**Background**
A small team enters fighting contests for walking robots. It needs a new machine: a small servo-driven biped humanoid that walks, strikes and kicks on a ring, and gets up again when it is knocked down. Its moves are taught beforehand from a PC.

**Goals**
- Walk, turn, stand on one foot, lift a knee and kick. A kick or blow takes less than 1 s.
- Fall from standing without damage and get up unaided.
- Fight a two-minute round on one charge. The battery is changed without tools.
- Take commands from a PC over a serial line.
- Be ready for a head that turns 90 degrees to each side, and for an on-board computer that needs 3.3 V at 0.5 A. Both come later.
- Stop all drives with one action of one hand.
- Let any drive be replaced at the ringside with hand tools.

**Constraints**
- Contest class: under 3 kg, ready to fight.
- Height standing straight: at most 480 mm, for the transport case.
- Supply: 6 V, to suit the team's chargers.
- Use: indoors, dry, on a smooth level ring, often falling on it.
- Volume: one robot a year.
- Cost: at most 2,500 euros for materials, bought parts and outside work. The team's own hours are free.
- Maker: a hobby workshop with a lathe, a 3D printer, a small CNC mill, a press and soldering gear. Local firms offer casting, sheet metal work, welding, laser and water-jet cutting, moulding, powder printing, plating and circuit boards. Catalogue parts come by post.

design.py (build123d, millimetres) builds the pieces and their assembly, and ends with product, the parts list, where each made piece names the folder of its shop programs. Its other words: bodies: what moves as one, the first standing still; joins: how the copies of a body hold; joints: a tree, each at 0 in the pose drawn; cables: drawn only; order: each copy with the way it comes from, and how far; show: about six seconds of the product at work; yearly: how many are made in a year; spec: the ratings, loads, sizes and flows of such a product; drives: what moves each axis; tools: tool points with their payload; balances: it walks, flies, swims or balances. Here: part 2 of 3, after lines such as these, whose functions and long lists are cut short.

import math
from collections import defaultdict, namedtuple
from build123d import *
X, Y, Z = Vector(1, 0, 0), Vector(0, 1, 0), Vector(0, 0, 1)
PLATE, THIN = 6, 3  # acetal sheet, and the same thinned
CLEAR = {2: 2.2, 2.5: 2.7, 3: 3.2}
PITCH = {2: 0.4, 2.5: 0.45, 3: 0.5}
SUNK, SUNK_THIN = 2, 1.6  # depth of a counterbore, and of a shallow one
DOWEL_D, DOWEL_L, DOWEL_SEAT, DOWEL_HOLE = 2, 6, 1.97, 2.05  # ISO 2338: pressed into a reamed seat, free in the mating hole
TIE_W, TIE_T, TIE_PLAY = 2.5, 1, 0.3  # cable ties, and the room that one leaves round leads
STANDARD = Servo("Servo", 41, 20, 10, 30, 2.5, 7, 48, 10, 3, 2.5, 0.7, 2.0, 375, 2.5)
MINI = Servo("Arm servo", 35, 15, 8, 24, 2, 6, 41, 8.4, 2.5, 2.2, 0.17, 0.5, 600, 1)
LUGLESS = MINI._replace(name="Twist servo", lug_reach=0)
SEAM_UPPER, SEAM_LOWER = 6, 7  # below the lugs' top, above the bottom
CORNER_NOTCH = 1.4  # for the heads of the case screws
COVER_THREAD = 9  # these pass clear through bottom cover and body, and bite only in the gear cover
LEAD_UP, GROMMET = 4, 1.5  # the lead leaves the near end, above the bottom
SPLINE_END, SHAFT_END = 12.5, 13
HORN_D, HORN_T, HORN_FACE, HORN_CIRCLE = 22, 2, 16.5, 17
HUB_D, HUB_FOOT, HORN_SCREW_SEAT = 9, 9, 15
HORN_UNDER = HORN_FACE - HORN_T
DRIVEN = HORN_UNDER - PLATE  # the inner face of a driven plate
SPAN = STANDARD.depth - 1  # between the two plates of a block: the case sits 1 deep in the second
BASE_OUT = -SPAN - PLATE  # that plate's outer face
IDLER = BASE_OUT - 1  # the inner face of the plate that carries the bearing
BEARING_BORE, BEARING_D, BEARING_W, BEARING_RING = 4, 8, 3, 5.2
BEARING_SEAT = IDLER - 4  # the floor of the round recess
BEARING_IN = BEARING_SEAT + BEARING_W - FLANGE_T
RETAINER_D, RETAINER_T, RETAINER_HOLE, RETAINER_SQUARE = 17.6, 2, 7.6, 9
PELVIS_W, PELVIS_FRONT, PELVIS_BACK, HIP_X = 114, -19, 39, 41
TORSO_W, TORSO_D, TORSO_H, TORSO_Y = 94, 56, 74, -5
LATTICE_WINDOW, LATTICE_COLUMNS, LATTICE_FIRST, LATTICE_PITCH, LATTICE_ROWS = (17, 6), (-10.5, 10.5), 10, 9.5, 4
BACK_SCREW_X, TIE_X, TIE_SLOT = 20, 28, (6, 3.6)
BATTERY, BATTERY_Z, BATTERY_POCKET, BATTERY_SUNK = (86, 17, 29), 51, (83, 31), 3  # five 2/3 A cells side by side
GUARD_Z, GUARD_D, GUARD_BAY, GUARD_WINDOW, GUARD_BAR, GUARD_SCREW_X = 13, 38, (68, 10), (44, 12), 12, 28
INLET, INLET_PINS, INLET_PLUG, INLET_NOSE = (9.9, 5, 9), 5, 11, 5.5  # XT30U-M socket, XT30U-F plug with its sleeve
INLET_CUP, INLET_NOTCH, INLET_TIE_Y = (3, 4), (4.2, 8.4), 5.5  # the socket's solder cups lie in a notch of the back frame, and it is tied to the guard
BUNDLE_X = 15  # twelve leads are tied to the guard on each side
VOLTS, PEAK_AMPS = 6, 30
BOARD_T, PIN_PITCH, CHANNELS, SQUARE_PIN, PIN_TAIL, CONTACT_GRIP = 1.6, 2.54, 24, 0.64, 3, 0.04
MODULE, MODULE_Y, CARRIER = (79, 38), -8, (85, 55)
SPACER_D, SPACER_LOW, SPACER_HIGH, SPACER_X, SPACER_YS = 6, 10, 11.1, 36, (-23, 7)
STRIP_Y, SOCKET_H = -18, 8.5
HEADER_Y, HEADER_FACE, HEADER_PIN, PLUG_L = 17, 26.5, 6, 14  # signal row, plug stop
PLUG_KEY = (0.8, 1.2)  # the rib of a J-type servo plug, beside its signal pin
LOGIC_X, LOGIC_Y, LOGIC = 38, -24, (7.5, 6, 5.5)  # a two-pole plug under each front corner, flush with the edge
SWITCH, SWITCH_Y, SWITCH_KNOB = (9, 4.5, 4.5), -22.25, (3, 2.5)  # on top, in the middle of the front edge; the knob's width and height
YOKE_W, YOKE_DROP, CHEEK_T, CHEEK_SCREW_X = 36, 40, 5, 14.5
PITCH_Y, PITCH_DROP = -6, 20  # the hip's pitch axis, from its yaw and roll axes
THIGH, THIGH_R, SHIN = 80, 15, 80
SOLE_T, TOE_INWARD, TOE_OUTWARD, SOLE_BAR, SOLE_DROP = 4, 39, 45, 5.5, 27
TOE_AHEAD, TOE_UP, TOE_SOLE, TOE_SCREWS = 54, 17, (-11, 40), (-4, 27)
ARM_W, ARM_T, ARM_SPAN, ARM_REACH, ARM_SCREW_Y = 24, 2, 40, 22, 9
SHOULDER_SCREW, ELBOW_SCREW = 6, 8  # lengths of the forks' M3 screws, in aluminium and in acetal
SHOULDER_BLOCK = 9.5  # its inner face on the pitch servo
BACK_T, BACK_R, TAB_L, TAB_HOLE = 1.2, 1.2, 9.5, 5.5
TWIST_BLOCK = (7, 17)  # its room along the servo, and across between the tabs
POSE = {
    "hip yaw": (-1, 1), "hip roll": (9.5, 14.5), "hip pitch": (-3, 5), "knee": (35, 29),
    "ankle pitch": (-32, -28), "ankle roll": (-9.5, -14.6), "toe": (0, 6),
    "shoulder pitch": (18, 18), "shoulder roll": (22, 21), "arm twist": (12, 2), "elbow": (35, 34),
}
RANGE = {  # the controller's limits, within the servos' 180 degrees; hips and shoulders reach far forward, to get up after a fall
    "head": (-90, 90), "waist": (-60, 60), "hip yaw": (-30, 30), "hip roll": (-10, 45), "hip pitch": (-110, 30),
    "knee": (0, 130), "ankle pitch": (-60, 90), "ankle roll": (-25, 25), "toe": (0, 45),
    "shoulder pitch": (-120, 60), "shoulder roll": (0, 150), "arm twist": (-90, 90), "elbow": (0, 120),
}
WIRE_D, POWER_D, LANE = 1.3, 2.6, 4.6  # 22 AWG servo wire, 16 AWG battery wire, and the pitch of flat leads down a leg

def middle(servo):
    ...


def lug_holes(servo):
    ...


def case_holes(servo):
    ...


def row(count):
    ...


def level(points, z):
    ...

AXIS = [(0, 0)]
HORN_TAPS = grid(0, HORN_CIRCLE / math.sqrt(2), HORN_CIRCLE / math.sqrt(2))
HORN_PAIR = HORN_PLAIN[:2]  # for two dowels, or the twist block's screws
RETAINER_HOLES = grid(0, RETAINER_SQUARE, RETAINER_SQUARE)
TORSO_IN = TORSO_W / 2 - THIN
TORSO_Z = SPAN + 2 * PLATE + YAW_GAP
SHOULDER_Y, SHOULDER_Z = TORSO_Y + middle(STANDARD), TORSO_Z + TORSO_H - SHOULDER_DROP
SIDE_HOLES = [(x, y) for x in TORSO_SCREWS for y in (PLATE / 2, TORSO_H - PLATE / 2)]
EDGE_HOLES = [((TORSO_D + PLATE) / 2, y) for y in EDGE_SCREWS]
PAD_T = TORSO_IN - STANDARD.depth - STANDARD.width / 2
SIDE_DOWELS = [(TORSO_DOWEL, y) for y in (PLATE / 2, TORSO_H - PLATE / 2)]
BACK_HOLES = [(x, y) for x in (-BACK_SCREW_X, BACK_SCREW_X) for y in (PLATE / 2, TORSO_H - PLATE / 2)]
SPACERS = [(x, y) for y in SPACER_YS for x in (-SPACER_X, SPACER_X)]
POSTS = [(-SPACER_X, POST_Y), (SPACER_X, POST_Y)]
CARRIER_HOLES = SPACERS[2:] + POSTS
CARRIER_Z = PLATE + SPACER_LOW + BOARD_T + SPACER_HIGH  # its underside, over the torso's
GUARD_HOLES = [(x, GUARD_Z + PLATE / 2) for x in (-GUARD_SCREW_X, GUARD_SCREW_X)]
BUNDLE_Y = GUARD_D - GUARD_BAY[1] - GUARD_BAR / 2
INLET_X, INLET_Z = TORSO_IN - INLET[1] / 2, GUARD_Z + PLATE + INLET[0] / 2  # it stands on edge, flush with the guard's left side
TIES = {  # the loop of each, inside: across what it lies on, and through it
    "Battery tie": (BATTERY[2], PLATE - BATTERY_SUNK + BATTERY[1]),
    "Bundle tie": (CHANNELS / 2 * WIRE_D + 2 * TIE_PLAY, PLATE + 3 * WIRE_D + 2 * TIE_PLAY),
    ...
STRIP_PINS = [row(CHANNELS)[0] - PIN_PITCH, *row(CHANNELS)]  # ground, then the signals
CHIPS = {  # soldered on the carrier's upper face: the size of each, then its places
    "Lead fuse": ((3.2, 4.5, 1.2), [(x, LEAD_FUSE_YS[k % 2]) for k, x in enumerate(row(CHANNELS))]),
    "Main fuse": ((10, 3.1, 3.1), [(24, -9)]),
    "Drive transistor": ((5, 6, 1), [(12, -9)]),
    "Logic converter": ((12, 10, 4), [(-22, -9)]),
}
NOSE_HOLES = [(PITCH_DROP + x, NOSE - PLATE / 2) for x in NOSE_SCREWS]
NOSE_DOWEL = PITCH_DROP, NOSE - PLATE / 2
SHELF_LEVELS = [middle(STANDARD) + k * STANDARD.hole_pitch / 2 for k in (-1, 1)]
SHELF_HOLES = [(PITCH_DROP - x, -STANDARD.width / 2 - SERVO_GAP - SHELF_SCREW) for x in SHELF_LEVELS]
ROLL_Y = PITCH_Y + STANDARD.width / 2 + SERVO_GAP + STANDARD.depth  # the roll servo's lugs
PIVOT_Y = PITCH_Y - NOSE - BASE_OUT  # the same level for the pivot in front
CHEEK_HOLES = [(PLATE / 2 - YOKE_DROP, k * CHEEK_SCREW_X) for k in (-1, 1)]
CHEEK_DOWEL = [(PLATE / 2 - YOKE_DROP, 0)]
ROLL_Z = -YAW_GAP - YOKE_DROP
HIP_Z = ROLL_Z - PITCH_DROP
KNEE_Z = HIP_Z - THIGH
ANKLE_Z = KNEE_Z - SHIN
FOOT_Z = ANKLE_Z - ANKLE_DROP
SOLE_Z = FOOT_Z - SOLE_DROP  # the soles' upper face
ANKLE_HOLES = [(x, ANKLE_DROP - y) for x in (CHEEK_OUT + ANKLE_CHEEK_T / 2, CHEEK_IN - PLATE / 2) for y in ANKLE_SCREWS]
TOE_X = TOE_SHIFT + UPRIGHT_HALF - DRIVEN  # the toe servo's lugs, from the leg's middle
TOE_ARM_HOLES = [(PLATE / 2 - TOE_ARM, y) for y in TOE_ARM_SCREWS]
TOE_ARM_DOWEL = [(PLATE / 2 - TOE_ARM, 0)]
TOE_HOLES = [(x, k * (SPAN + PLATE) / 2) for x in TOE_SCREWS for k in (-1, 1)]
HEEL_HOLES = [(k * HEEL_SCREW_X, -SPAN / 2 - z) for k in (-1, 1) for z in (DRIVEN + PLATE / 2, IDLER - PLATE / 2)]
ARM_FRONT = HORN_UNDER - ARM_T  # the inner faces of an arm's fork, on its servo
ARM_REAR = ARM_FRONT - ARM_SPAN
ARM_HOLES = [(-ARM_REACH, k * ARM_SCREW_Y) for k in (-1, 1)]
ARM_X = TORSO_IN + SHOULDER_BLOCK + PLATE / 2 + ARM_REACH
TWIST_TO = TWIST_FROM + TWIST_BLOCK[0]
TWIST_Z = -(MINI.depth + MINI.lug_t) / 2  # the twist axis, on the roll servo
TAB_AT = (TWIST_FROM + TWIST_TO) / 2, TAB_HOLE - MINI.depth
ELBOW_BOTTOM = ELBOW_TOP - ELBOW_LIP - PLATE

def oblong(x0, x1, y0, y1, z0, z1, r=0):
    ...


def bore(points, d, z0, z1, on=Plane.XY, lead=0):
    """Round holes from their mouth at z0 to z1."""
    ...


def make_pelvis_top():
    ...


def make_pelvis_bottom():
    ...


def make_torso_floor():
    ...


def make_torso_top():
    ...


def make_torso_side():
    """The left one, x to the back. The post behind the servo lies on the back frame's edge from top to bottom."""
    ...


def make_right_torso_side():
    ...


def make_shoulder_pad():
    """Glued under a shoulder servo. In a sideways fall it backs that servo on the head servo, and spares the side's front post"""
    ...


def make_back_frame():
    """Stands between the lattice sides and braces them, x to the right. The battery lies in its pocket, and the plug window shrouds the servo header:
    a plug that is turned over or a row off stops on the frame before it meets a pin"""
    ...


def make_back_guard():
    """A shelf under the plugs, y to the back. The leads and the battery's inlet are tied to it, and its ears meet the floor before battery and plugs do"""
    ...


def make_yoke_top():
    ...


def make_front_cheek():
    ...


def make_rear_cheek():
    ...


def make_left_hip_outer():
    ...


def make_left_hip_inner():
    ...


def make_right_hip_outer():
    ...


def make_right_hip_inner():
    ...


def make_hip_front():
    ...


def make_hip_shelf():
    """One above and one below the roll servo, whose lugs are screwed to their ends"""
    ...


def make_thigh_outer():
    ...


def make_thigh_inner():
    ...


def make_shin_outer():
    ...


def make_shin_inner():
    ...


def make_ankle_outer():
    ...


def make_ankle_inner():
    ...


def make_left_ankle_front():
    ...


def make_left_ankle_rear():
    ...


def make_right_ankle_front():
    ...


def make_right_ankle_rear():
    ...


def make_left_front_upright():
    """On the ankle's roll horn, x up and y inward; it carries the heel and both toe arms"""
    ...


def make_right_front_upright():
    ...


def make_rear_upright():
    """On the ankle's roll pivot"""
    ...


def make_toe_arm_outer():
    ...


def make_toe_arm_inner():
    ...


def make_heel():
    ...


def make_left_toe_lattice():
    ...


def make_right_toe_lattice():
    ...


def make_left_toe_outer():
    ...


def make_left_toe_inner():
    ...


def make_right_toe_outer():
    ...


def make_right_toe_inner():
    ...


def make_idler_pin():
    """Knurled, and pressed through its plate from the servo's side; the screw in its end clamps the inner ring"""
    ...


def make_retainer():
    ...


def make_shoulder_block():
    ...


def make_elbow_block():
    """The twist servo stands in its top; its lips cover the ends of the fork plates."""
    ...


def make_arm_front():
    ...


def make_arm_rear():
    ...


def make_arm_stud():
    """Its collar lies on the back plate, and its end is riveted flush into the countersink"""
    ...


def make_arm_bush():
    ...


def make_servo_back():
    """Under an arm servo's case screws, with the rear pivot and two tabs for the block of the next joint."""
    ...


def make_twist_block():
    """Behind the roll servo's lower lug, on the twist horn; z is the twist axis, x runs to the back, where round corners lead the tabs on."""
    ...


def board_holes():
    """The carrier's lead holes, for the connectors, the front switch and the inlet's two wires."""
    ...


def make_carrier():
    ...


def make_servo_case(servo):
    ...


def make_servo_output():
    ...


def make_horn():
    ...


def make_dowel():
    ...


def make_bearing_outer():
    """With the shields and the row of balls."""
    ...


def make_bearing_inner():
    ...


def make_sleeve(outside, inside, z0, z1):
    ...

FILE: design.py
def make_screw(name):
    """ISO 7045 pan heads with a cross, ISO 7380 button heads with a hexagon socket."""
    kind, size = name.split(" screw M")
    d, length = map(float, size.split("x"))
    across, high, key = {("Pan", 2): (4, 1.6, 0), ("Case", 2): (4, 1.6, 0), ("Pan", 3): (5.6, 2.4, 0), ("Button", 2.5): (4.7, 1.4, 1.5), ("Button", 3): (5.7, 1.65, 2)}[kind, d]
    rim, crown = (0.15 * high, 0.22 * across) if key else (0.45 * high, 0.3 * across)
    with BuildPart() as part:
        with BuildSketch(Plane.XZ):
            with BuildLine():
                Polyline((crown, high), (0, high), (0, -length), (0.38 * d, -length), (d / 2, 0.12 * d - length), (d / 2, 0), (across / 2, 0), (across / 2, rim))
                RadiusArc((across / 2, rim), (crown, high), -0.55 * across)
            make_face()
        revolve(axis=Axis.Z)
        with BuildSketch(Plane.XY.offset(high)):
            if key:
                RegularPolygon(key / 2, 6, major_radius=False)
            else:
                Rectangle(0.5 * across, 0.12 * across)
                Rectangle(0.12 * across, 0.5 * across)
        extrude(amount=-0.6 * high, mode=Mode.SUBTRACT)
    return part.part


def square_pins(points, z0, z1):
    with Locations(*level(points, (z0 + z1) / 2)):
        Box(SQUARE_PIN, SQUARE_PIN, z1 - z0)


def strip_body(z0, z1):
    oblong(STRIP_PINS[0] - PIN_PITCH / 2, STRIP_PINS[-1] + PIN_PITCH / 2, STRIP_Y - PIN_PITCH / 2, STRIP_Y + PIN_PITCH / 2, z0, z1)


def make_module():
    """The servo controller. It and the connectors are drawn from the carrier's underside."""
    top = -SPACER_HIGH
    with BuildPart() as part:
        oblong(-MODULE[0] / 2, MODULE[0] / 2, MODULE_Y - MODULE[1] / 2, MODULE_Y + MODULE[1] / 2, top - BOARD_T, top, 1)
        bore(SPACERS, CLEAR[3], top, top - BOARD_T)
    return part.part


def make_module_parts():
    """Socket strip, processor, crystal, serial driver, and the supply and serial sockets."""
    top = -SPACER_HIGH
    with BuildPart() as part:
        strip_body(top, top + SOCKET_H)
        with Locations(*level(board_holes()["strip"], top + SOCKET_H)):
            Box(SQUARE_PIN, SQUARE_PIN, 2 * HEADER_PIN + 1, mode=Mode.SUBTRACT)
        oblong(-9, 9, STRIP_Y + 1, STRIP_Y + 19, top, top + 2.5)
        oblong(9, 20, STRIP_Y + 8, STRIP_Y + 12, top, top + 3.5, 1.5)
        oblong(-26, -9, STRIP_Y + 6, STRIP_Y + 14, top, top + 2)
        oblong(-14, 10, MODULE_Y - MODULE[1] / 2, STRIP_Y - 1, top, top + 4)
    return part.part


def make_pin_strip():
    with BuildPart() as part:
        strip_body(SOCKET_H - SPACER_HIGH, 0)
        square_pins(board_holes()["strip"], SOCKET_H - SPACER_HIGH - HEADER_PIN, PIN_TAIL)
    return part.part


def header_level(k):
    """Rows from the front: signal, plus, ground."""
    return -(2.5 - k) * PIN_PITCH


def make_servo_header():
    half = CHANNELS * PIN_PITCH / 2
    with BuildPart() as part:
        oblong(-half, half, HEADER_FACE - PIN_PITCH, HEADER_FACE, -3 * PIN_PITCH, 0)
        for k in range(3):
            y, z, end = HEADER_Y + k * PIN_PITCH, header_level(k), HEADER_FACE + HEADER_PIN
            square_pins([(x, y) for x in row(CHANNELS)], z - SQUARE_PIN / 2, PIN_TAIL)
            with Locations(*[(x, (y + end) / 2, z) for x in row(CHANNELS)]):
                Box(SQUARE_PIN, end - y, SQUARE_PIN)
    return part.part


def make_servo_plug():
    """J-type: three sockets at 2.54, and a key along the signal side."""
    half, low, high, end = 1.2, header_level(0) - 1.25, header_level(2) + 1.25, HEADER_FACE + PLUG_L
    with BuildPart() as part:
        oblong(-half, half, HEADER_FACE, end, low, high)
        oblong(-PLUG_KEY[0] / 2, PLUG_KEY[0] / 2, HEADER_FACE, end, low - PLUG_KEY[1], low)
        with Locations(*[(0, HEADER_FACE, header_level(k)) for k in range(3)]):
            Box(SQUARE_PIN - CONTACT_GRIP, 2 * HEADER_PIN + 1, SQUARE_PIN, mode=Mode.SUBTRACT)
    return part.part


def make_serial_socket():
    """Two poles, keyed by a bevel, along y with its mouth to the back"""
    with BuildPart() as part:
        oblong(-PIN_PITCH, PIN_PITCH, -PLUG_L / 2, PLUG_L / 2, 0, POWER_D + TIE_PLAY)
        chamfer(part.edges().filter_by(Axis.Y).group_by(Axis.Z)[-1].sort_by(Axis.X)[0], 0.6)
        with Locations(*[(x, PLUG_L / 2, (POWER_D + TIE_PLAY) / 2) for x in row(2)]):
            Box(SQUARE_PIN, 2 * HEADER_PIN, SQUARE_PIN, mode=Mode.SUBTRACT)
    return part.part


def inlet_nose(mode):
    """The round side is minus, and keys the plug."""
    with BuildSketch(Plane.XY.offset(INLET[2])) as nose:
        Rectangle(INLET[0] - 1.6, INLET[1] - 1.6 + CONTACT_GRIP * (mode == Mode.ADD))
        fillet(nose.vertices().group_by(Axis.X)[-1], 1.4)
    extrude(nose.sketch, amount=-INLET_NOSE, mode=mode)


def inlet_body(z0, z1):
    oblong(-INLET[0] / 2, INLET[0] / 2, -INLET[1] / 2, INLET[1] / 2, z0, z1)


def make_inlet():
    """z is the way that it faces; its solder cups stand out behind"""
    with BuildPart() as part:
        inlet_body(0, INLET[2])
        inlet_nose(Mode.SUBTRACT)
        with Locations(*[(k * INLET_PINS / 2, 0, -INLET_CUP[1] / 2) for k in (-1, 1)]):
            Cylinder(INLET_CUP[0] / 2, INLET_CUP[1])
    return part.part


def make_battery_plug():
    with BuildPart() as part:
        inlet_body(INLET[2], INLET[2] + INLET_PLUG)
        inlet_nose(Mode.ADD)
    return part.part


def make_logic_plug():
    """The soldered header and the plug on it as one piece"""
    with BuildPart() as part:
        oblong(-LOGIC[0] / 2, LOGIC[0] / 2, -LOGIC[1] / 2, LOGIC[1] / 2, -LOGIC[2], 0)
        square_pins([(x, 0) for x in row(2)], 0, PIN_TAIL)
    return part.part


def make_chip(piece):
    """A surface-mounted part on the carrier's upper face"""
    length, wide, high = CHIPS[piece][0]
    with BuildPart() as part:
        oblong(-length / 2, length / 2, -wide / 2, wide / 2, BOARD_T, BOARD_T + high)
    return part.part


def make_front_switch():
    """Its knob slides sideways, and ends level with the carrier's front edge, behind those of the torso's floor and top"""
    length, wide, high = SWITCH
    across, tall = SWITCH_KNOB
    front = SWITCH_Y - wide / 2
    with BuildPart() as part:
        oblong(-length / 2, length / 2, front, front + wide, BOARD_T, BOARD_T + high)
        oblong(-across / 2, across / 2, -CARRIER[1] / 2, front, BOARD_T + 1, BOARD_T + 1 + tall)
        square_pins(board_holes()["switch"], BOARD_T - PIN_TAIL, BOARD_T)
    return part.part


def make_battery():
    """Five cells in shrink sleeve, in the back frame's pocket"""
    length, thick, high = BATTERY
    with BuildPart() as part:
        with BuildSketch(Plane((0, BATTERY_Z, PLATE - BATTERY_SUNK + thick / 2), X, -Y)):
            SlotOverall(length, thick)
        extrude(amount=high / 2, both=True)
    return part.part


def make_tie(wide, high):
    """A loop round the y axis, which stands on z = 0 and has its head on top"""
    with BuildPart() as part:
        with BuildSketch(Plane((0, 0, high / 2), X, -Y)):
            RectangleRounded(wide + 2 * TIE_T, high + 2 * TIE_T, TIE_T)
            Rectangle(wide, high, mode=Mode.SUBTRACT)
        extrude(amount=TIE_W / 2, both=True)
        with Locations((wide / 2 - 3, 0, high + 2)):
            Box(5, 4.7, 3.6)
    return part.part


# ---- Layout: where each copy stands, what it moves with, and the step that fits it

PLACES, BODIES, LINKS = defaultdict(list), defaultdict(list), {}
JOINTS, DRIVES, JOINS, SERVOS = [], [], [], {}
Drive = namedtuple("Drive", "servo case output")
SIDES = {"left": 1, "right": -1}


class Seat:
    """A frame on a link, in which pieces are placed."""

    def __init__(self, link, origin=(0, 0, 0), z=Z, x=X):
        self.link, self.plane = link, Plane(origin, x, z)

    def on(self, link):
        return Seat(link, self.plane.origin, self.plane.z_dir, self.plane.x_dir)

    def at(self, origin, z=Z, x=X):
        turn = lambda v: self.plane.from_local_coords(v) - self.plane.origin
        return Seat(self.link, self.plane.from_local_coords(origin), turn(z), turn(x))

    @property
    def location(self):
        return LINKS[self.link] * self.plane.location

    def point(self, p):
        return [round(v, 4) for v in (self.location * Pos(p)).position]

    def way(self, v):
        return [round(c, 6) for c in (self.location * Pos(v)).position - self.location.position]

    def place(self, piece):
        PLACES[piece].append(self.location)
        BODIES[self.link].append(copy := f"{piece}-{len(PLACES[piece])}")
        return copy

    def step(self, copies, way, travel):
        return {"put": list(copies), "from": self.way(way), "travel": travel}

    def fit(self, piece, way=Z, travel=25):
        return self.step([self.place(piece)], way, travel)

    def bring(self, name, steps, way, travel=45):
        """Builds a group aside and puts it in."""
        return [{"group": name, "steps": steps}, self.step(["@" + name], way, travel)]

    def screws(self, piece, points, way):
        """Screws whose heads bear at these points and look along way."""
        across = Y if abs(way.X) > 0.5 else X
        return self.step([self.at(p, way, across).place(piece) for p in points], way, float(piece.split("x")[-1]) + 4)


BOARDS = Seat("torso", (0, TORSO_Y, TORSO_Z + CARRIER_Z))
BACK = Seat("torso", (0, TORSO_Y + TORSO_D / 2, TORSO_Z), Y, -X)
GUARD = Seat("torso", (0, TORSO_Y + TORSO_D / 2 + PLATE, TORSO_Z + GUARD_Z))
WALLS = {side: Seat("torso", (s * TORSO_IN, TORSO_Y, TORSO_Z), X * s, Y * s) for side, s in SIDES.items()}
# A rear bar of each lattice, below the shoulder's sweep, with y to the back: the supply socket is tied to the left one, the serial socket to the right one.
BARS = {side: WALLS[side].at((s * LATTICE_COLUMNS[1], LATTICE_FIRST + 1.5 * LATTICE_PITCH, 0), Z, Y * -s) for side, s in SIDES.items()}
SIDE_PLATES, SOCKETS = {"left": "Torso side", "right": "Right torso side"}, {"left": "Supply socket", "right": "Serial socket"}
BATTERY_INLET = BACK.at((-INLET_X, INLET_Z, PLATE), Z, Y)


def first(step):
    return step["put"][0]


def limb_axes(s):
    """Each axis of one side, s = 1 on the left: the link that it stands on, the link that it turns, the servo's origin, the positive direction,
    then whether the servo rides on the turning link, the way its shaft points, the way its case runs and the way its horn's plate runs."""
    x, lugs, out, arm_y = s * HIP_X, s * (HIP_X + SPAN / 2), X * s, SHOULDER_Y - ARM_SPAN / 2 + ARM_FRONT
    twist = Vector(s * ARM_X, arm_y - TWIST_Z, SHOULDER_Z - TWIST_TO - HORN_FACE)
    elbow = twist + (0, middle(MINI) - ARM_SPAN / 2 + ARM_FRONT, ELBOW_BOTTOM + PLATE / 2 - ARM_REACH)
    return {
        "hip yaw": ("pelvis", "yoke", (x, 0, PLATE), Z * s, False, -Z, Y, Y),
        "hip roll": ("yoke", "hip", (x, ROLL_Y, ROLL_Z), Y * -s, True, Y, -Z, -Z),
        "hip pitch": ("hip", "thigh", (lugs, PITCH_Y, HIP_Z), X, False, out, Z, -Z),
        "knee": ("thigh", "shin", (lugs, PITCH_Y, KNEE_Z), X, True, out, -Z, -Z),
        "ankle pitch": ("shin", "ankle", (lugs, PITCH_Y, ANKLE_Z), X, False, out, Z, Z),
        "ankle roll": ("ankle", "heel", (x, PITCH_Y - SPAN / 2, FOOT_Z), Y * -s, False, -Y, out, Z),
        "toe": ("heel", "toe", (s * (HIP_X + TOE_X), PITCH_Y - TOE_AHEAD, SOLE_Z + TOE_UP), -X, True, out, -Y, -Y),
        "shoulder pitch": ("torso", "shoulder", (s * TORSO_IN, SHOULDER_Y, SHOULDER_Z), X, False, out, -Y, -Y),
        "shoulder roll": ("shoulder", "upper arm", (s * ARM_X, arm_y, SHOULDER_Z), Y * -s, True, -Y, -Z, out),
        "arm twist": ("upper arm", "elbow fork", twist, Z * s, True, Z, Y, Y),
        "elbow": ("elbow fork", "forearm", elbow, Y * s, True, -Y, -Z, -Z),
    }


def pose_links():
    """Turns each link into the pose, stands the left heel on the floor, and lists the joints and their servos."""
    axes = [("waist", 0, RANGE["waist"], "pelvis", "torso", (0, 0, -BASE_OUT), Z, False, Z, Y, Y),
            ("head", 0, RANGE["head"], "torso", "neck", (0, SHOULDER_Y, TORSO_Z + TORSO_H - PLATE), Z, False, Z, -Y, -Y)]
    for k, (side, s) in enumerate(SIDES.items()):
        for name, (on, moves, *rest) in limb_axes(s).items():
            axes.append((f"{side} {name}", POSE[name][k], RANGE[name], on if on in ("pelvis", "torso") else f"{side} {on}", f"{side} {moves}", *rest))
    LINKS["pelvis"] = Location()
    for _, angle, _, on, moves, at, way, *_ in axes:
        LINKS[moves] = LINKS[on] * Pos(at) * Location((0, 0, 0), way, angle) * Pos(at).inverse()
    lift = Pos(0, 0, -(LINKS["left heel"] * Pos(HIP_X, PITCH_Y, SOLE_Z - SOLE_T)).position.Z)
    LINKS.update({link: lift * place for link, place in LINKS.items()})
    for name, angle, (low, high), on, moves, at, way, rides, shaft, along, horn_along in axes:
        link, (fixed, turning) = Seat(on), (moves, on) if rides else (on, moves)
        JOINTS.append({"name": name, "type": "hinge", "on": on, "moves": moves, "at": link.point(at), "axis": link.way(way), "range": [low - angle, high - angle]})
        servo = MINI if name.endswith(("shoulder roll", "elbow")) else LUGLESS if name.endswith("arm twist") else STANDARD
        SERVOS[name] = Drive(servo, Seat(fixed, at, shaft, along), Seat(turning, at, shaft, horn_along))


def servo_unit(joint, way=-Z):
    servo, case, output = SERVOS[joint]
    unit = [case.place(f"{servo.name} case"), output.place(f"{servo.name} output")]
    DRIVES.append({"joint": joint, "by": unit, "rated": servo.rated, "peak": servo.stall, "speed": servo.speed, "brake": False})
    return case.step(unit, way, 45)


def lug_screws(seat, piece="Button screw M3x8"):
    return seat.screws(piece, level(lug_holes(STANDARD), -STANDARD.lug_t), -Z)


def case_screws(seat, z=BASE_OUT + SUNK, piece="Case screw M2x35"):
    return seat.screws(piece, level(case_holes(STANDARD), z), -Z)


def bare_servo(joint):
    """A servo with no plate under it keeps its own case screws in its corners."""
    return [servo_unit(joint), case_screws(SERVOS[joint].case, CORNER_NOTCH - STANDARD.depth, "Case screw M2x30")]


def pressed(step, plate):
    JOINS.append([first(step), first(plate), "press"])
    return step


def dowels(seat, plate, points, way):
    """Pressed into a plate down to these points; they stand out along way."""
    return [pressed(seat.at(p, way).fit("Dowel", Z, 8), plate) for p in points]


def horn(seat, plate, colour, face, pinned=True):
    """The horn goes on its plate, whose inner face is given, before the plate goes on the spline."""
    head, pins = min(face + HORN_T, ARM_FRONT), dowels(seat, plate, level(HORN_PAIR, HORN_FACE - DOWEL_L), Z) if pinned else []
    return [*pins, seat.fit(f"{colour} horn", Z, 12), seat.screws(f"Pan screw M2x{HORN_FACE - head:g}", level(HORN_TAPS, head), -Z)]


def horn_screw(seat):
    return seat.screws("Pan screw M3x6", level(AXIS, HORN_SCREW_SEAT), Z)


def horn_plate(seat, piece, colour, face=DRIVEN, pinned=True, locating=()):
    """Puts a plate with its horn on the spline, and the screw into the shaft; locating: dowels in its inner face."""
    plate = seat.fit(piece)
    steps = [plate, *dowels(seat, plate, level(locating, face + DOWEL_L / 2), -Z), *horn(seat, plate, colour, face, pinned)]
    return seat.bring(f"{seat.link} {piece.lower()}", steps, Z, 20) + [horn_screw(seat)]


def bearing(seat, inner_link):
    """The bearing slides into its reamed seat, and the retainer holds its flange."""
    rings = seat.step([seat.place("Bearing outer ring"), seat.on(inner_link).place("Bearing inner ring")], -Z, 10)
    return [rings, seat.fit("Retainer", -Z, 8), seat.screws("Pan screw M2x6", level(RETAINER_HOLES, BEARING_SEAT - RETAINER_T), -Z)]


def pin_screw(seat):
    return seat.screws("Button screw M2.5x5", level(AXIS, BEARING_IN - BEARING_W), -Z)


def bearing_plate(seat, piece, inner_link):
    """Puts a plate with its bearing on the pin, and the screw into the pin."""
    return seat.bring(f"{seat.link} {piece.lower()}", [seat.fit(piece), *bearing(seat, inner_link)], -Z, 25) + [pin_screw(seat.on(inner_link))]


def window_half(piece, *joints):
    """These joints' servos on their window plate."""
    steps = [SERVOS[joints[0]].case.fit(piece)]
    for joint in joints:
        steps += [servo_unit(joint), lug_screws(SERVOS[joint].case)]
    return steps


def pocket_half(piece, *joints, locating=()):
    """The pocket plate with its pivot pins closes the block, after all that lies between the plates."""
    seats = [SERVOS[joint].case for joint in joints]
    plate = seats[0].fit(piece)
    pins = [pressed(seat.fit("Idler pin", Z, 15), plate) for seat in seats] + dowels(seats[0], plate, level(locating, -SPAN - DOWEL_L / 2), Z)
    return seats[0].bring(f"{seats[0].link} pocket plate", [plate, *pins], -Z, 20) + [case_screws(seat) for seat in seats]


def block(outer, inner, *joints):
    return window_half(outer, *joints) + pocket_half(inner, *joints)


def lay_pelvis():
    waist, hips = SERVOS["waist"].case, [f"{side} hip yaw" for side in SIDES]
    steps = [waist.fit("Pelvis bottom")]
    for joint in hips:
        steps += [servo_unit(joint), lug_screws(SERVOS[joint].case)]
    steps += waist.bring("pelvis top", [waist.fit("Pelvis top"), servo_unit("waist"), lug_screws(waist)], Z, 50)
    return steps + [case_screws(SERVOS[joint].case) for joint in ("waist", *hips)]


def lay_hip_block(side):
    """Front plate and roll servo are stood on the outer plate and screwed to it; a dowel at each end lines the pivot up."""
    s, joint, roll = SIDES[side], f"{side} hip pitch", SERVOS[f"{side} hip roll"].case
    pitch, pivot, dowel = SERVOS[joint].case, roll.at((0, 0, PIVOT_Y - ROLL_Y)), [(NOSE_DOWEL[0], s * NOSE_DOWEL[1])]
    nose_screws = lambda z, way: pitch.screws("Pan screw M2x8", [(x, s * y, z) for x, y in NOSE_HOLES], way)
    shelf_screws = lambda z, way: pitch.screws("Button screw M3x10", [(x, s * y, z) for x, y in SHELF_HOLES], way)
    steps = window_half(f"{side.title()} hip outer", joint)
    steps += dowels(pitch, steps[0], level(dowel, DOWEL_L / 2), -Z)
    plate = pivot.fit("Hip front")
    steps += pitch.bring(f"{side} hip front", [plate, pressed(pivot.fit("Idler pin", Z, 15), plate)], -Z, 35) + [nose_screws(PLATE - SUNK, Z)]
    shelves = [roll.at((x, 0, -STANDARD.depth), X, Y).fit("Hip shelf", Z * math.copysign(1, x), 15) for x in SHELF_LEVELS]
    unit = [*bare_servo(f"{side} hip roll"), *shelves, roll.screws("Button screw M3x10", level(lug_holes(STANDARD), 0), Z)]
    steps += pitch.bring(f"{side} hip roll servo", unit, -Z, 35) + [shelf_screws(PLATE - SUNK, Z)]
    return steps + pocket_half(f"{side.title()} hip inner", joint, locating=dowel) + [nose_screws(BASE_OUT + SUNK, -Z), shelf_screws(BASE_OUT + SUNK, -Z)]


def soled(seat, piece, screw, holes):
    return [seat.fit(piece, -Z, 15), seat.screws(screw, level(holes, SUNK - SOLE_T), -Z)]


def lay_foot(side):
    """The heel closes round the ankle block. The toe comes from outside with its outer arm, and the inner arm closes the fork."""
    s, post, (_, toe, arm) = SIDES[side], SERVOS[f"{side} ankle roll"].output, SERVOS[f"{side} toe"]
    steps = horn_plate(post, f"{side.title()} front upright", "Blue") + bearing_plate(post, "Rear upright", f"{side} ankle")
    steps += soled(Seat(post.link, (s * HIP_X, PITCH_Y, SOLE_Z), Z, Y), "Heel", "Button screw M3x8", [(y, x) for x, y in HEEL_HOLES])
    unit = block(f"{side.title()} toe outer", f"{side.title()} toe inner", f"{side} toe")
    unit += soled(Seat(toe.link, (s * (HIP_X + TOE_X - SPAN / 2), PITCH_Y - TOE_AHEAD, SOLE_Z), Z, -Y), f"{side.title()} toe lattice", "Pan screw M2x6", TOE_HOLES)
    unit += horn_plate(arm, "Toe arm outer", "Blue", locating=TOE_ARM_DOWEL)
    steps += arm.bring(f"{side} toe", unit, Z, 90) + [arm.screws("Button screw M3x12", level(TOE_ARM_HOLES, HORN_UNDER), Z)]
    return steps + bearing_plate(arm, "Toe arm inner", toe.link) + [arm.screws("Button screw M3x12", level(TOE_ARM_HOLES, IDLER - PLATE), -Z)]


def lay_lower_leg(side):
    joint, cheek = f"{side} ankle roll", SERVOS[f"{side} ankle pitch"].output
    roll = SERVOS[joint].case
    ear_screws = lambda z, way: roll.screws("Button screw M3x12", [(x, y * SIDES[side], z) for x, y in ANKLE_HOLES], way)
    steps = block("Shin outer", "Shin inner", f"{side} knee", f"{side} ankle pitch")
    steps += horn_plate(cheek, "Ankle outer", "Plain") + bearing_plate(cheek, "Ankle inner", f"{side} shin")
    steps += roll.bring(f"{side} ankle front", window_half(f"{side.title()} ankle front", joint), Z, 50) + [ear_screws(PLATE, Z)]
    return steps + pocket_half(f"{side.title()} ankle rear", joint) + [ear_screws(BASE_OUT, -Z)] + lay_foot(side)


def lay_leg(side):
    """The leg comes from behind with its rear cheek, and the front cheek closes the yoke."""
    yaw, rear, top, low = (SERVOS[f"{side} {joint}"].output for joint in ("hip yaw", "hip roll", "hip pitch", "knee"))
    hip, shin, front = f"{side} hip", f"{side} shin", rear.at((0, 0, PIVOT_Y - ROLL_Y))
    leg, thigh = lay_hip_block(side), top.fit("Thigh outer")
    leg += top.bring(f"{side} thigh outer", [thigh, *horn(top, thigh, "Plain", DRIVEN), *horn(low, thigh, "Plain", DRIVEN)], Z, 20) + [horn_screw(top)]
    leg += low.bring(f"{side} lower leg", lay_lower_leg(side), -Z, 90) + [horn_screw(low)]
    leg += top.bring(f"{side} thigh inner", [top.fit("Thigh inner"), *bearing(top, hip), *bearing(low, shin)], -Z, 30) + [pin_screw(top.on(hip)), pin_screw(low.on(shin))]
    leg += horn_plate(rear, "Rear cheek", "Plain", HORN_UNDER - CHEEK_T, locating=CHEEK_DOWEL)
    steps = horn_plate(yaw, "Yoke top", "Plain", HORN_FACE - PLATE) + rear.bring(f"{side} leg", leg, Z, 90) + [rear.screws("Button screw M3x12", level(CHEEK_HOLES, HORN_UNDER), Z)]
    return steps + bearing_plate(front, "Front cheek", hip) + [front.screws("Button screw M3x12", level(CHEEK_HOLES, IDLER - CHEEK_T), -Z)]


def lay_boards():
    """The controller lies on four of the floor's spacers. Four screws hold the carrier: two through the controller, two beside the servo header."""
    sleeves = lambda piece, points, z: BOARDS.step([BOARDS.at((x, y, z)).place(piece) for x, y in points], Z, 15)
    steps = [BOARDS.step([BOARDS.place("Controller module"), BOARDS.place("Controller sockets")], Z, 25), BOARDS.screws("Button screw M3x6", level(SPACERS[:2], -SPACER_HIGH), Z)]
    steps += [sleeves("Carrier spacer", SPACERS[2:], -SPACER_HIGH), sleeves("Carrier post", POSTS, -SPACER_HIGH - BOARD_T)]
    carrier = [BOARDS.fit("Carrier board")] + [BOARDS.fit(piece, -Z, 15) for piece in ("Pin strip", "Servo header")]
    carrier += [BOARDS.at((s * LOGIC_X, LOGIC_Y, 0)).fit("Logic plug", -Z, 15) for s in (-1, 1)]
    carrier += [BOARDS.step([BOARDS.at(p).place(piece) for p in level(places, 0)], Z, 15) for piece, (_, places) in CHIPS.items()]
    carrier.append(BOARDS.fit("Front switch", Z, 15))
    JOINS.extend([copy, first(carrier[0]), "solder"] for part in carrier[1:] for copy in part["put"])
    return steps + BOARDS.bring("carrier", carrier, Z, 25) + [BOARDS.screws("Button screw M3x20", level(CARRIER_HOLES, BOARD_T), Z)]


def tie(seat, piece, through=None, about=None):
    """through: a plate whose openings it passes; about: a piece that it is drawn tight round."""
    copy = seat.place(piece)
    JOINS.extend([copy, other, how] for other, how in ((through, "linked"), (about, "tie")) if other)
    return {"put": [copy], "in_place": "tied"}


def torso_side(side):
    wall, joint = WALLS[side], f"{side} shoulder pitch"
    case, pins = SERVOS[joint].case, [(SIDES[side] * x, y, THIN) for x, y in SIDE_DOWELS]
    servo, plate, pad = bare_servo(joint), wall.fit(SIDE_PLATES[side]), case.at((middle(STANDARD), 0, -STANDARD.depth - PAD_T)).fit("Shoulder pad", -Z, 10)
    JOINS.append([first(pad), first(servo[0]), "glue"])
    return wall.bring(f"{side} torso side", [*servo, pad, plate, lug_screws(case, "Button screw M3x6"), *dowels(wall, plate, pins, -Z)], Z)


def lay_back():
    frame, guard, battery = BACK.fit("Back frame"), BACK.step([GUARD.place("Back guard")], Z, 15), BACK.fit("Battery")
    steps = [frame, guard, BACK.screws("Button screw M3x12", level(GUARD_HOLES, 0), -Z), battery]
    steps += [tie(BACK.at((x, BATTERY_Z, 0), Z, Y), "Battery tie", first(frame), first(battery)) for x in (-TIE_X, TIE_X)]
    return BACK.bring("back", steps, Z, 35) + [BACK.screws("Button screw M3x12", level(BACK_HOLES, PLATE), Z)]


def lay_torso():
    """The floor takes its spacers before it goes on the waist; then come the boards, the right side, the top and the back.
    The inlet's wires are laid into the back frame's notch, and the left side closes it."""
    waist, (_, head, neck), floor = SERVOS["waist"].output, SERVOS["head"], Seat("torso", (0, TORSO_Y, TORSO_Z), Z, X)
    side_screws = lambda side, holes: WALLS[side].screws("Pan screw M2x6", [(SIDES[side] * x, y, THIN - SUNK_THIN) for x, y in holes], Z)
    plate = floor.fit("Torso floor")
    base = [plate, *horn(waist, plate, "Plain", HORN_FACE - PLATE), floor.step([floor.at(p).place("Module spacer") for p in level(SPACERS + POSTS, PLATE)], Z, 15)]
    steps = waist.bring("torso floor", base + [floor.screws("Button screw M3x8", level(SPACERS + POSTS, SUNK_THIN), -Z)], Z, 20) + [horn_screw(waist)]
    steps += lay_boards() + torso_side("right") + [side_screws("right", SIDE_HOLES[::2])]
    top = [floor.at((0, 0, TORSO_H - PLATE)).fit("Torso top"), *head.bring("head servo", bare_servo("head"), -Z), lug_screws(head), neck.fit("Plain horn"), horn_screw(neck)]
    steps += floor.bring("torso top", top, X, 100) + [side_screws("right", SIDE_HOLES[1::2])]
    return steps + lay_back() + [side_screws("right", EDGE_HOLES)] + torso_side("left") + [side_screws("left", SIDE_HOLES + EDGE_HOLES)]


def thigh_tie(side):
    """Round the middle of the inner plate, where neither hip nor shin sweeps; y runs along the thigh."""
    return SERVOS[f"{side} hip pitch"].output.at((THIGH / 2, 0, IDLER), -Z, Y * SIDES[side])

def lay_plugs():
    plugs = [BOARDS.at((x, 0, 0)).fit("Servo plug", Y, 40) for x in row(CHANNELS)]
    JOINS.extend([first(plug), "Servo header-1", "press"] for plug in plugs)
    inlet, battery = BATTERY_INLET.fit("Battery inlet", Z, 40), BATTERY_INLET.fit("Battery plug", Z, 30)
    JOINS.append([first(battery), first(inlet), "press"])
    steps = plugs + [inlet, tie(GUARD.at((INLET_X, INLET_TIE_Y, 0)), "Inlet tie", "Back guard-1", first(inlet)), battery]
    for side, s in SIDES.items():
        socket = BARS[side].at((0, 0, THIN)).fit(SOCKETS[side], Z, 10)
        steps += [socket, tie(BARS[side], "Side tie", f"{SIDE_PLATES[side]}-1", first(socket))]
        steps += [tie(GUARD.at((s * BUNDLE_X, BUNDLE_Y, 0), Z, X * -s), "Bundle tie", "Back guard-1"), tie(thigh_tie(side), "Thigh tie")]
    return steps


def back_plate(joint):
    """Under an arm servo, with the rear pivot. Its screws bite 5.8 into the gear cover."""
    seat = SERVOS[joint].case
    plate, stud = seat.fit("Servo back"), seat.fit("Arm stud", -Z, 12)
    JOINS.append([first(stud), first(plate), "stake"])
    return seat.bring(f"{joint} back plate", [plate, stud], -Z, 15) + [seat.screws("Case screw M2x25", level(case_holes(MINI), -MINI.depth - BACK_T), -Z)]


def fork(seat, inside, screw):
    """An arm's rear plate, what swings on it, and the front plate with the horn."""
    plate = seat.fit("Arm rear")
    steps = seat.bring(f"{seat.link} rear plate", [plate, pressed(seat.fit("Arm bush", Z, 10), plate)], -Z, 15)
    steps.append(seat.screws(f"Button screw M3x{screw}", level(ARM_HOLES, ARM_REAR - ARM_T), -Z))
    steps += seat.bring(f"in the {seat.link}", inside, Z, 70) + horn_plate(seat, "Arm front", "Blue", ARM_FRONT, pinned=False)
    return steps + [seat.screws(f"Button screw M3x{screw}", level(ARM_HOLES, HORN_UNDER), Z)]


def lay_arm(side):
    """The twist servo's screws bite 5 into its gear cover. The roll servo is screwed to the twist block before its back plate goes on."""
    (_, roll, shoulder), (_, twist, top), elbow = SERVOS[f"{side} shoulder roll"], SERVOS[f"{side} arm twist"], f"{side} elbow"
    arm = [twist.fit("Elbow block"), servo_unit(f"{side} arm twist", Z), twist.screws("Case screw M2x35", level(case_holes(MINI), ELBOW_BOTTOM), -Z)]
    arm += fork(SERVOS[elbow].output, [servo_unit(elbow), *back_plate(elbow)], ELBOW_SCREW)
    arm += top.bring(f"{side} twist block", [top.fit("Twist block"), top.fit("Blue horn", -Z, 10), top.screws("Pan screw M2x6", level(HORN_PAIR, HORN_UNDER), -Z)], Z, 20)
    arm += [horn_screw(top), servo_unit(f"{side} shoulder roll", Z), roll.screws("Button screw M2.5x6", level(lug_holes(MINI)[2:], 0), Z), *back_plate(f"{side} shoulder roll")]
    arm += [roll.screws("Pan screw M2x4", [(TAB_AT[0], k * (TWIST_BLOCK[1] / 2 + BACK_T), TAB_AT[1])], Y * k) for k in (-1, 1)]
    return horn_plate(SERVOS[f"{side} shoulder pitch"].output, "Shoulder block", "Blue", SHOULDER_BLOCK, pinned=False) + fork(shoulder, arm, SHOULDER_SCREW)


def copies(piece, shape):
    return [place * shape for place in PLACES[piece]]


def screw_copies(size, kind):
    return copies(f"{kind} screw {size}", make_screw(f"{kind} screw {size}"))


pose_links()
ORDER = lay_pelvis() + lay_leg("left") + lay_leg("right") + lay_torso() + lay_arm("left") + lay_arm("right") + lay_plugs()

# ---- Leads. A route is a list of (link, outward, back, up), given standing straight, from the servo toward the torso's back.

Station = namedtuple("Station", "link point way across", defaults=(None, None))
THIGH_TIE = "thigh tie"  # in a route, with a lane: the lead lies flat under the tie there


def hanging_loop(x):
    """Behind the pelvis, clear of the yoke: the slack for the waist's and the hip's whole travel."""
    return [("pelvis", x, 62, -22), ("pelvis", x, 78, -28), ("pelvis", x, 90, -5), ("pelvis", x, 86, 35)]


def down_the_back(lane):
    """Under the thigh's tie, past the hip's pitch axis on its inner side, and in a wide bow to the guard."""
    y = LANE * lane
    return [(THIGH_TIE, lane), ("thigh", 8, y - 10, -86), ("hip", 7, y + 4, -58 - 3 * lane), ("hip", 6 + 2 * lane, 40, -52 - 5 * lane), ("pelvis", 24 + y, 88, -52), ("pelvis", 22 + y, 94, 20)]


def past_the_knee(lane):
    return [("shin", 8, LANE * lane + 1.5, -185), ("thigh", 6, LANE * lane - 12.5, -138), *down_the_back(lane)]


def past_the_shoulder(lane):
    return [("shoulder", 84 - 5 * lane, 50 - 3 * lane, 100 + 6 * lane), ("torso", 58 - 2 * lane, 70 - 3 * lane, 78 + 5 * lane), ("torso", 38 + 3 * lane, 80, 72 + 3 * lane)]


def under_the_battery(x):
    """Out of the chest over the plugs, and back to the guard in a loop."""
    return [("torso", x, 27.5, 79.3), ("torso", x, 44, 79.3), ("torso", x / 2 + 2, 60, 86), ("torso", x / 2 + 2, 76, 82)]


ROUTES = {  # in the order of the plugs, from the middle outward
    "shoulder pitch": [("torso", 12.5, 23, 98), ("torso", 9, 19, 86), *under_the_battery(8)],
    "hip yaw": [("pelvis", 34, -21, 29), ("pelvis", 23, -17, 16), ("pelvis", 19, 2, 11), ("pelvis", 18, 32, 16), ("pelvis", 15, 52, 6), *hanging_loop(12)],
    # round the thigh's front edge: the shin closes on the rear one
    "knee": [("shin", 33, -7, -124), ("thigh", 42, -26, -120), ("thigh", 38, -34, -110), ("thigh", 24, -33, -112), ("thigh", 12, -27, -121), ("thigh", 9, -16, -119), *down_the_back(0)],
    # a bow over the toe: the slack for a straight leg with the foot pointed
    "toe": [("toe", 33, -40, -259), ("heel", 30, -54, -235), ("ankle", 8, -26, -232), ("shin", 6, 4, -212), *past_the_knee(1)],
    "ankle roll": [("ankle", 16, 4, -255), ("ankle", 7, 10, -243), ("shin", 11, 22, -219), *past_the_knee(2)],
    "ankle pitch": [("shin", 29.5, 1, -242.5), ("shin", 28, 14, -235), *past_the_knee(3)],
    "hip pitch": [("hip", 33, -6, -89), ("hip", 46, -2, -99), ("hip", 55, 14, -93), ("hip", 48, 50, -92), ("pelvis", 44, 88, -60), ("pelvis", 40, 94, 20)],
    "hip roll": [("hip", 44, 11, -23.5), ("hip", 55, 22, -20), ("yoke", 65, 42, -19), ("yoke", 62, 64, -36), ("pelvis", 52, 84, -44), ("pelvis", 46, 94, 20)],
    # a bow outside the arm: the slack that a raised, twisted arm winds up
    "elbow": [("forearm", 81, 32, 10), ("elbow fork", 106, 24, 1), ("elbow fork", 119, 35, 25), ("upper arm", 112, 35, 62), *past_the_shoulder(0)],
    "arm twist": [("elbow fork", 82, -10, 30), ("elbow fork", 92, -7, 37), ("elbow fork", 94, 4, 52), ("upper arm", 101, 16, 80), ("upper arm", 100, 32, 100), *past_the_shoulder(1)],
    "shoulder roll": [("upper arm", 80, 17, 121), ("upper arm", 90, 25, 130), ("shoulder", 90, 46, 127), ("shoulder", 86, 62, 120), *past_the_shoulder(2)[1:]],
}
MIDDLE_ROUTES = {
    "head": (1, under_the_battery(0)),
    "waist": (-1, [("pelvis", 3, -19, 14), ("pelvis", 14, -17, 27), ("pelvis", 22, -2, 30), ("pelvis", 22, 30, 27), ("pelvis", 11, 50, 16), *hanging_loop(5)]),
}
# Each servo's joint, side and route, and its column on the header, from the middle outward
LEADS = [(joint, s, route, 0) for joint, (s, route) in MIDDLE_ROUTES.items()]
LEADS += [(f"{side} {joint}", s, route, k + 1) for side, s in SIDES.items() for k, (joint, route) in enumerate(ROUTES.items())]


def port(seat, point, way, across=None):
    """A station at which the wires' direction is given, and perhaps the way that they lie side by side."""
    return Station(seat.link, Vector(seat.point(point)), Vector(seat.way(way)), None if across is None else Vector(seat.way(across)))


def spots(seat, *points):
    return [Station(seat.link, Vector(seat.point(p))) for p in points]


def wire(path, colour, d):
    return {"d": d, "finish": colour, "through": [[stop.link, [round(v, 2) for v in stop.point], [round(v, 3) for v in stop.way]] for stop in path]}


def ribbon(path, colours, d, end_pitch):
    """Wires side by side. Between ports they run along the mean of the directions from and to a station's neighbours, and twist evenly; a leg's tie takes them either way up."""
    toward = lambda a, b: (path[b].point - path[a].point).normalized()
    ways = [(toward(n - 1, n) + toward(n, n + 1)).normalized() if stop.way is None else stop.way for n, stop in enumerate(path)]
    side, sides, twists, twist = path[0].across, [], {0: 0, 1: 0}, 0
    for n, (stop, way) in enumerate(zip(path, ways)):
        sides.append(side := (side - way * side.dot(way)).normalized())
        if stop.across is not None:
            angle = math.atan2(way.dot(side.cross(stop.across)), side.dot(stop.across))
            twists[n] = twist = twist + math.remainder(angle - twist, math.tau if stop.link == "torso" else math.pi)
    for a, b in zip(known := sorted(twists), known[1:]):
        twists.update({n: twists[a] + (twists[b] - twists[a]) * (n - a) / (b - a) for n in range(a, b)})
    for k, colour in enumerate(colours):
        through = []
        for n, (stop, way, side) in enumerate(zip(path, ways, sides)):
            shift = (side * math.cos(twists[n]) + way.cross(side) * math.sin(twists[n])) * (k - (len(colours) - 1) / 2) * (end_pitch if n == len(path) - 1 else d)
            through.append(Station(stop.link, stop.point + shift, way))
        yield wire(through, colour, d)


def posed(route, s):
    side = "left" if s > 0 else "right"
    for link, *at in route:
        if link == THIGH_TIE:
            yield port(thigh_tie(side), (LANE * (at[0] - 1.5), 0, PLATE + (WIRE_D + TIE_PLAY) / 2), Y * -s, X)
        else:
            yield from spots(Seat(link if link in ("pelvis", "torso") else f"{side} {link}"), (s * at[0], *at[1:]))


def servo_lead(joint, s, route, column):
    """From the servo along its route, through the bundle on the guard, to its plug."""
    servo, case, _ = SERVOS[joint]
    lane, z = (column - (CHANNELS / 2 - 1) / 2) * WIRE_D, PLATE + 1.5 * WIRE_D + TIE_PLAY
    start = port(case, (-servo.nose - GROMMET, 0, LEAD_UP - servo.depth), -X, Y)
    fan = spots(GUARD, (s * (BUNDLE_X + 1.5 * lane), BUNDLE_Y + 18, z + (-3 if route[-1][0] == "pelvis" else 2)))
    bundle = port(GUARD, (s * (BUNDLE_X + lane), BUNDLE_Y, z), -Y, Z)
    plug = port(BOARDS, (s * (column + 0.5) * PIN_PITCH, HEADER_FACE + PLUG_L, header_level(1)), -Y, Z)
    return ribbon([start, *posed(route, s), *fan, bundle, plug], (WHITE, RED, BLACK), WIRE_D, PIN_PITCH)


def battery_leads():
    """The pack's lead makes one loop to its plug, over the guard and ahead of its ears. From the inlet the pair runs inside the left wall, past post and spacer,
    to its holes in the carrier: no unfused wire lies within a shoulder's sweep"""
    end, under, bend_r = INLET[2] + INLET_PLUG, BATTERY_Z - BATTERY[2] / 2 - GUARD_Z, 8
    for k, (x, y), (colour, start, depth, bend) in zip((-1, 1), board_holes()["feed"], BATTERY_WIRES):
        up, r = k * INLET_PINS / 2, (INLET_X - start) / 2
        drop = under - bend_r - (INLET_Z - GUARD_Z + up)
        pack = [port(GUARD, (start, end - bend_r, under), -Z), port(GUARD, (start, end, under - bend_r), Y)]
        apex = port(GUARD, (start + r, end + r, under - bend_r - drop / 2), Vector(2 * r, 0, -drop).normalized())
        yield wire([*pack, apex, port(BATTERY_INLET, (up, 0, end), -Z)], colour, POWER_D)
        cup, wall = port(BATTERY_INLET, (up, 0, -INLET_CUP[1]), -Z), port(BOARDS, (INLET_X, SPACER_YS[1], depth), -Y)
        yield wire([cup, wall, port(BOARDS, bend, Vector(bend[0] - INLET_X, -6, 0).normalized()), port(BOARDS, (x, y, 0), Z)], colour, POWER_D)


def to_socket(side):
    """Out through the lattice's lowest window, to the socket on that side."""
    s = SIDES[side]
    return [*spots(BOARDS, (s * 46, -13, -18.7), (s * 54, -11, -12), (s * 50, -4, -5)), port(BARS[side], (0, -PLUG_L / 2, THIN + (POWER_D + TIE_PLAY) / 2), Y, X)]


def board_leads():
    """A short pair feeds the controller, and its serial pair passes under it to the right side; the other plug's pair goes to the left side."""
    front = MODULE_Y - MODULE[1] / 2
    logic, outlet = (port(BOARDS, (s * LOGIC_X, LOGIC_Y - LOGIC[1] / 2, -LOGIC[2] / 2), -Y, X) for s in (-1, 1))
    yield from ribbon([logic, *spots(BOARDS, (-31, -36, -5), (-17, -36, -8)), port(BOARDS, (-9, front, 2 - SPACER_HIGH), Y, -X)], (RED, BLACK), WIRE_D, PIN_PITCH)
    path = spots(BOARDS, (3, -35, -12), (11, -31, -18), (17, -17, -18), (6, -3, -18), (-28, -10, -18.7))
    yield from ribbon([port(BOARDS, (0, front, 2 - SPACER_HIGH), -Y, X), *path, *to_socket("right")], (YELLOW, WHITE), WIRE_D, PIN_PITCH)
    path = [*spots(BOARDS, (40, -32.5, -9)), port(BOARDS, (41.5, -26, -16), Vector(0, 3, -1).normalized()), port(BOARDS, (42.3, -19, -18.3), Vector(1.5, 4, -0.7).normalized())]
    yield from ribbon([outlet, *path, *to_socket("left")], (RED, BLACK), WIRE_D, PIN_PITCH)


WHITE, RED, BLACK, YELLOW = "#ece8da plastic", "#d02a22 plastic", "black plastic", "#e3cc2c plastic"
BATTERY_WIRES = (RED, 23.5, -9.4, (37, -4, -9.4)), (BLACK, 19.5, -6, (41, -6, -8.6))  # x at the pack, the depth under the carrier, the last bend's start
CABLES = [*battery_leads(), *board_leads(), *(core for lead in LEADS for core in servo_lead(*lead))]

if __name__ == "__main__":
    horn_shape, output_shape = make_horn(), make_servo_output()
    assembly = Compound(children=[
        *copies("Pelvis top", make_pelvis_top()),  # Pelvis top
        *copies("Pelvis bottom", make_pelvis_bottom()),  # Pelvis bottom
        *copies("Torso floor", make_torso_floor()),  # Torso floor
        *copies("Torso top", make_torso_top()),  # Torso top
        *copies("Torso side", make_torso_side()),  # Torso side
        *copies("Right torso side", make_right_torso_side()),  # Right torso side
        *copies("Shoulder pad", make_shoulder_pad()),  # Shoulder pad
        *copies("Back frame", make_back_frame()),  # Back frame
        *copies("Back guard", make_back_guard()),  # Back guard
        *copies("Yoke top", make_yoke_top()),  # Yoke top
        *copies("Front cheek", make_front_cheek()),  # Front cheek
        *copies("Rear cheek", make_rear_cheek()),  # Rear cheek
        *copies("Left hip outer", make_left_hip_outer()),  # Left hip outer
        *copies("Left hip inner", make_left_hip_inner()),  # Left hip inner
        *copies("Right hip outer", make_right_hip_outer()),  # Right hip outer
        *copies("Right hip inner", make_right_hip_inner()),  # Right hip inner
        *copies("Hip front", make_hip_front()),  # Hip front
        *copies("Hip shelf", make_hip_shelf()),  # Hip shelf
        *copies("Thigh outer", make_thigh_outer()),  # Thigh outer
        *copies("Thigh inner", make_thigh_inner()),  # Thigh inner
        *copies("Shin outer", make_shin_outer()),  # Shin outer
        *copies("Shin inner", make_shin_inner()),  # Shin inner
        *copies("Ankle outer", make_ankle_outer()),  # Ankle outer
        *copies("Ankle inner", make_ankle_inner()),  # Ankle inner
        *copies("Left ankle front", make_left_ankle_front()),  # Left ankle front
        *copies("Left ankle rear", make_left_ankle_rear()),  # Left ankle rear
        *copies("Right ankle front", make_right_ankle_front()),  # Right ankle front
        *copies("Right ankle rear", make_right_ankle_rear()),  # Right ankle rear
        *copies("Left front upright", make_left_front_upright()),  # Left front upright
        *copies("Right front upright", make_right_front_upright()),  # Right front upright
        *copies("Rear upright", make_rear_upright()),  # Rear upright
        *copies("Heel", make_heel()),  # Heel
        *copies("Toe arm outer", make_toe_arm_outer()),  # Toe arm outer
        *copies("Toe arm inner", make_toe_arm_inner()),  # Toe arm inner
        *copies("Left toe outer", make_left_toe_outer()),  # Left toe outer
        *copies("Left toe inner", make_left_toe_inner()),  # Left toe inner
        *copies("Right toe outer", make_right_toe_outer()),  # Right toe outer
        *copies("Right toe inner", make_right_toe_inner()),  # Right toe inner
        *copies("Left toe lattice", make_left_toe_lattice()),  # Left toe lattice
        *copies("Right toe lattice", make_right_toe_lattice()),  # Right toe lattice
        *copies("Plain horn", horn_shape),  # Plain horn
        *copies("Blue horn", horn_shape),  # Blue horn
        *copies("Idler pin", make_idler_pin()),  # Idler pin
        *copies("Retainer", make_retainer()),  # Retainer
        *copies("Shoulder block", make_shoulder_block()),  # Shoulder block
        *copies("Elbow block", make_elbow_block()),  # Elbow block
        *copies("Twist block", make_twist_block()),  # Twist block
        *copies("Arm front", make_arm_front()),  # Arm front
        *copies("Arm rear", make_arm_rear()),  # Arm rear
        *copies("Arm stud", make_arm_stud()),  # Arm stud
        *copies("Arm bush", make_arm_bush()),  # Arm bush
        *copies("Servo back", make_servo_back()),  # Servo back
        *copies("Carrier board", make_carrier()),  # Carrier board
        *copies("Servo case", make_servo_case(STANDARD)),  # Servo case
        *copies("Servo output", output_shape),  # Servo output
        *copies("Arm servo case", make_servo_case(MINI)),  # Arm servo case
        *copies("Arm servo output", output_shape),  # Arm servo output
        *copies("Twist servo case", make_servo_case(LUGLESS)),  # Twist servo case
        *copies("Twist servo output", output_shape),  # Twist servo output
        *copies("Bearing outer ring", make_bearing_outer()),  # Bearing outer ring
        *copies("Bearing inner ring", make_bearing_inner()),  # Bearing inner ring
        *copies("Module spacer", make_sleeve(SPACER_D, 3, 0, SPACER_LOW)),  # Module spacer
        *copies("Carrier spacer", make_sleeve(SPACER_D, CLEAR[3], 0, SPACER_HIGH)),  # Carrier spacer
        *copies("Carrier post", make_sleeve(SPACER_D, CLEAR[3], 0, BOARD_T + SPACER_HIGH)),  # Carrier post
        *copies("Controller module", make_module()),  # Controller module
        *copies("Controller sockets", make_module_parts()),  # Controller sockets
        *copies("Pin strip", make_pin_strip()),  # Pin strip
        *copies("Servo header", make_servo_header()),  # Servo header
        *copies("Servo plug", make_servo_plug()),  # Servo plug
        *copies("Battery inlet", make_inlet()),  # Battery inlet
        *copies("Battery plug", make_battery_plug()),  # Battery plug
        *copies("Logic plug", make_logic_plug()),  # Logic plug
        *copies("Lead fuse", make_chip("Lead fuse")),  # Lead fuse
        *copies("Main fuse", make_chip("Main fuse")),  # Main fuse
        *copies("Drive transistor", make_chip("Drive transistor")),  # Drive transistor
        *copies("Logic converter", make_chip("Logic converter")),  # Logic converter
        *copies("Front switch", make_front_switch()),  # Front switch
        *copies("Serial socket", make_serial_socket()),  # Serial socket
        *copies("Supply socket", make_serial_socket()),  # Supply socket
        *copies("Battery", make_battery()),  # Battery
        *copies("Battery tie", make_tie(*TIES["Battery tie"])),  # Battery tie
        *copies("Bundle tie", make_tie(*TIES["Bundle tie"])),  # Bundle tie
        *copies("Inlet tie", make_tie(*TIES["Inlet tie"])),  # Inlet tie
        *copies("Side tie", make_tie(*TIES["Side tie"])),  # Side tie
        *copies("Thigh tie", make_tie(*TIES["Thigh tie"])),  # Thigh tie
        *copies("Dowel", make_dowel()),  # Dowel
        *screw_copies("M2x4", "Pan"),  # Pan screw M2x4
        *screw_copies("M2x5", "Pan"),  # Pan screw M2x5
        *screw_copies("M2x6", "Pan"),  # Pan screw M2x6
        *screw_copies("M2x8", "Pan"),  # Pan screw M2x8
        *screw_copies("M2x25", "Case"),  # Case screw M2x25
        *screw_copies("M2x30", "Case"),  # Case screw M2x30
        *screw_copies("M2x35", "Case"),  # Case screw M2x35
        *screw_copies("M3x6", "Pan"),  # Pan screw M3x6
        *screw_copies("M2.5x5", "Button"),  # Button screw M2.5x5
        *screw_copies("M2.5x6", "Button"),  # Button screw M2.5x6
        *screw_copies("M3x6", "Button"),  # Button screw M3x6
        *screw_copies("M3x8", "Button"),  # Button screw M3x8
        *screw_copies("M3x10", "Button"),  # Button screw M3x10
        *screw_copies("M3x12", "Button"),  # Button screw M3x12
        *screw_copies("M3x20", "Button"),  # Button screw M3x20
    ])


def made(name, material="acetal (POM)", finish="#1b1c1f plastic"):
    return {"folder": name.lower().replace(" ", "_"), "material": material, "finish": finish}


def bought(name, material, finish, grams, **more):
    return {"bought": name, "material": material, "finish": finish, "grams": grams, **more}


def thread(d, start, end):
    return {"male": False, "d": d, "pitch": PITCH[d], "from": list(start), "to": list(end)}


def horn_piece(colour, finish):
    name = f"aluminium disc horn, {colour}, 22 across, 25 teeth, four M2 and four 2 mm holes on 17"
    return bought(name, "aluminium 6061-T6", finish, 2.3, threads=[thread(2, (x, y, HORN_UNDER), (x, y, HORN_FACE)) for x, y in HORN_TAPS])


def servo_pieces(servo, name, grams):
    name += f", 180 deg, {VOLTS} V, {servo.stall:g} N m, {servo.amps:g} A at stall"
    corners = [thread(2, (x, y, -SEAM_UPPER), (x, y, COVER_THREAD - SEAM_UPPER)) for x, y in case_holes(servo)]
    return {
        f"{servo.name} case": bought(name, "PA6-GF30", "#22262c plastic", grams - 2, threads=corners),
        f"{servo.name} output": bought(name, "steel", "steel", 2, threads=[thread(3, (0, 0, SHAFT_END), (0, 0, SHAFT_END - 6))]),
    }


BEARING = "flanged ball bearing MF84ZZ 4 x 8 x 3"
CONTROLLER = "servo controller module, 24 channels with position read-back, serial port, 3.3 V 0.15 A"
PIECES = {
    **{name: made(name, "aluminium 6061-T6", "aluminium") for name in ("Shoulder block", "Twist block", "Arm front", "Arm rear")},
    "Elbow block": made("Elbow block", finish="#e9ecec plastic"),
    "Shoulder pad": made("Shoulder pad", "rubber NBR", "black rubber"),
    "Servo back": made("Servo back", "aluminium 5052-H32", "aluminium"),
    "Idler pin": made("Idler pin", "stainless steel 303", "stainless steel"),
    "Arm stud": made("Arm stud", "stainless steel 304", "stainless steel") | {"set": True},
    "Carrier board": made("Carrier board", "FR4", "#4d5a2e plastic"),
    **servo_pieces(STANDARD, "hobby servo standard 57 g, digital, metal gears", 57),
    **servo_pieces(MINI, "hobby servo mini 27 g, digital", 27),
    **servo_pieces(LUGLESS, "hobby servo mini 27 g, case without lugs, digital", 27),
    "Plain horn": horn_piece("plain", "aluminium"),
    "Blue horn": horn_piece("blue", "#12b0dc anodised aluminium"),
    "Dowel": {"bought": f"ISO2338 {DOWEL_D}x{DOWEL_L}", "finish": "stainless steel"},
    "Bearing outer ring": bought(BEARING, "steel", "steel", 0.45),
    "Bearing inner ring": bought(BEARING, "steel", "steel", 0.2),
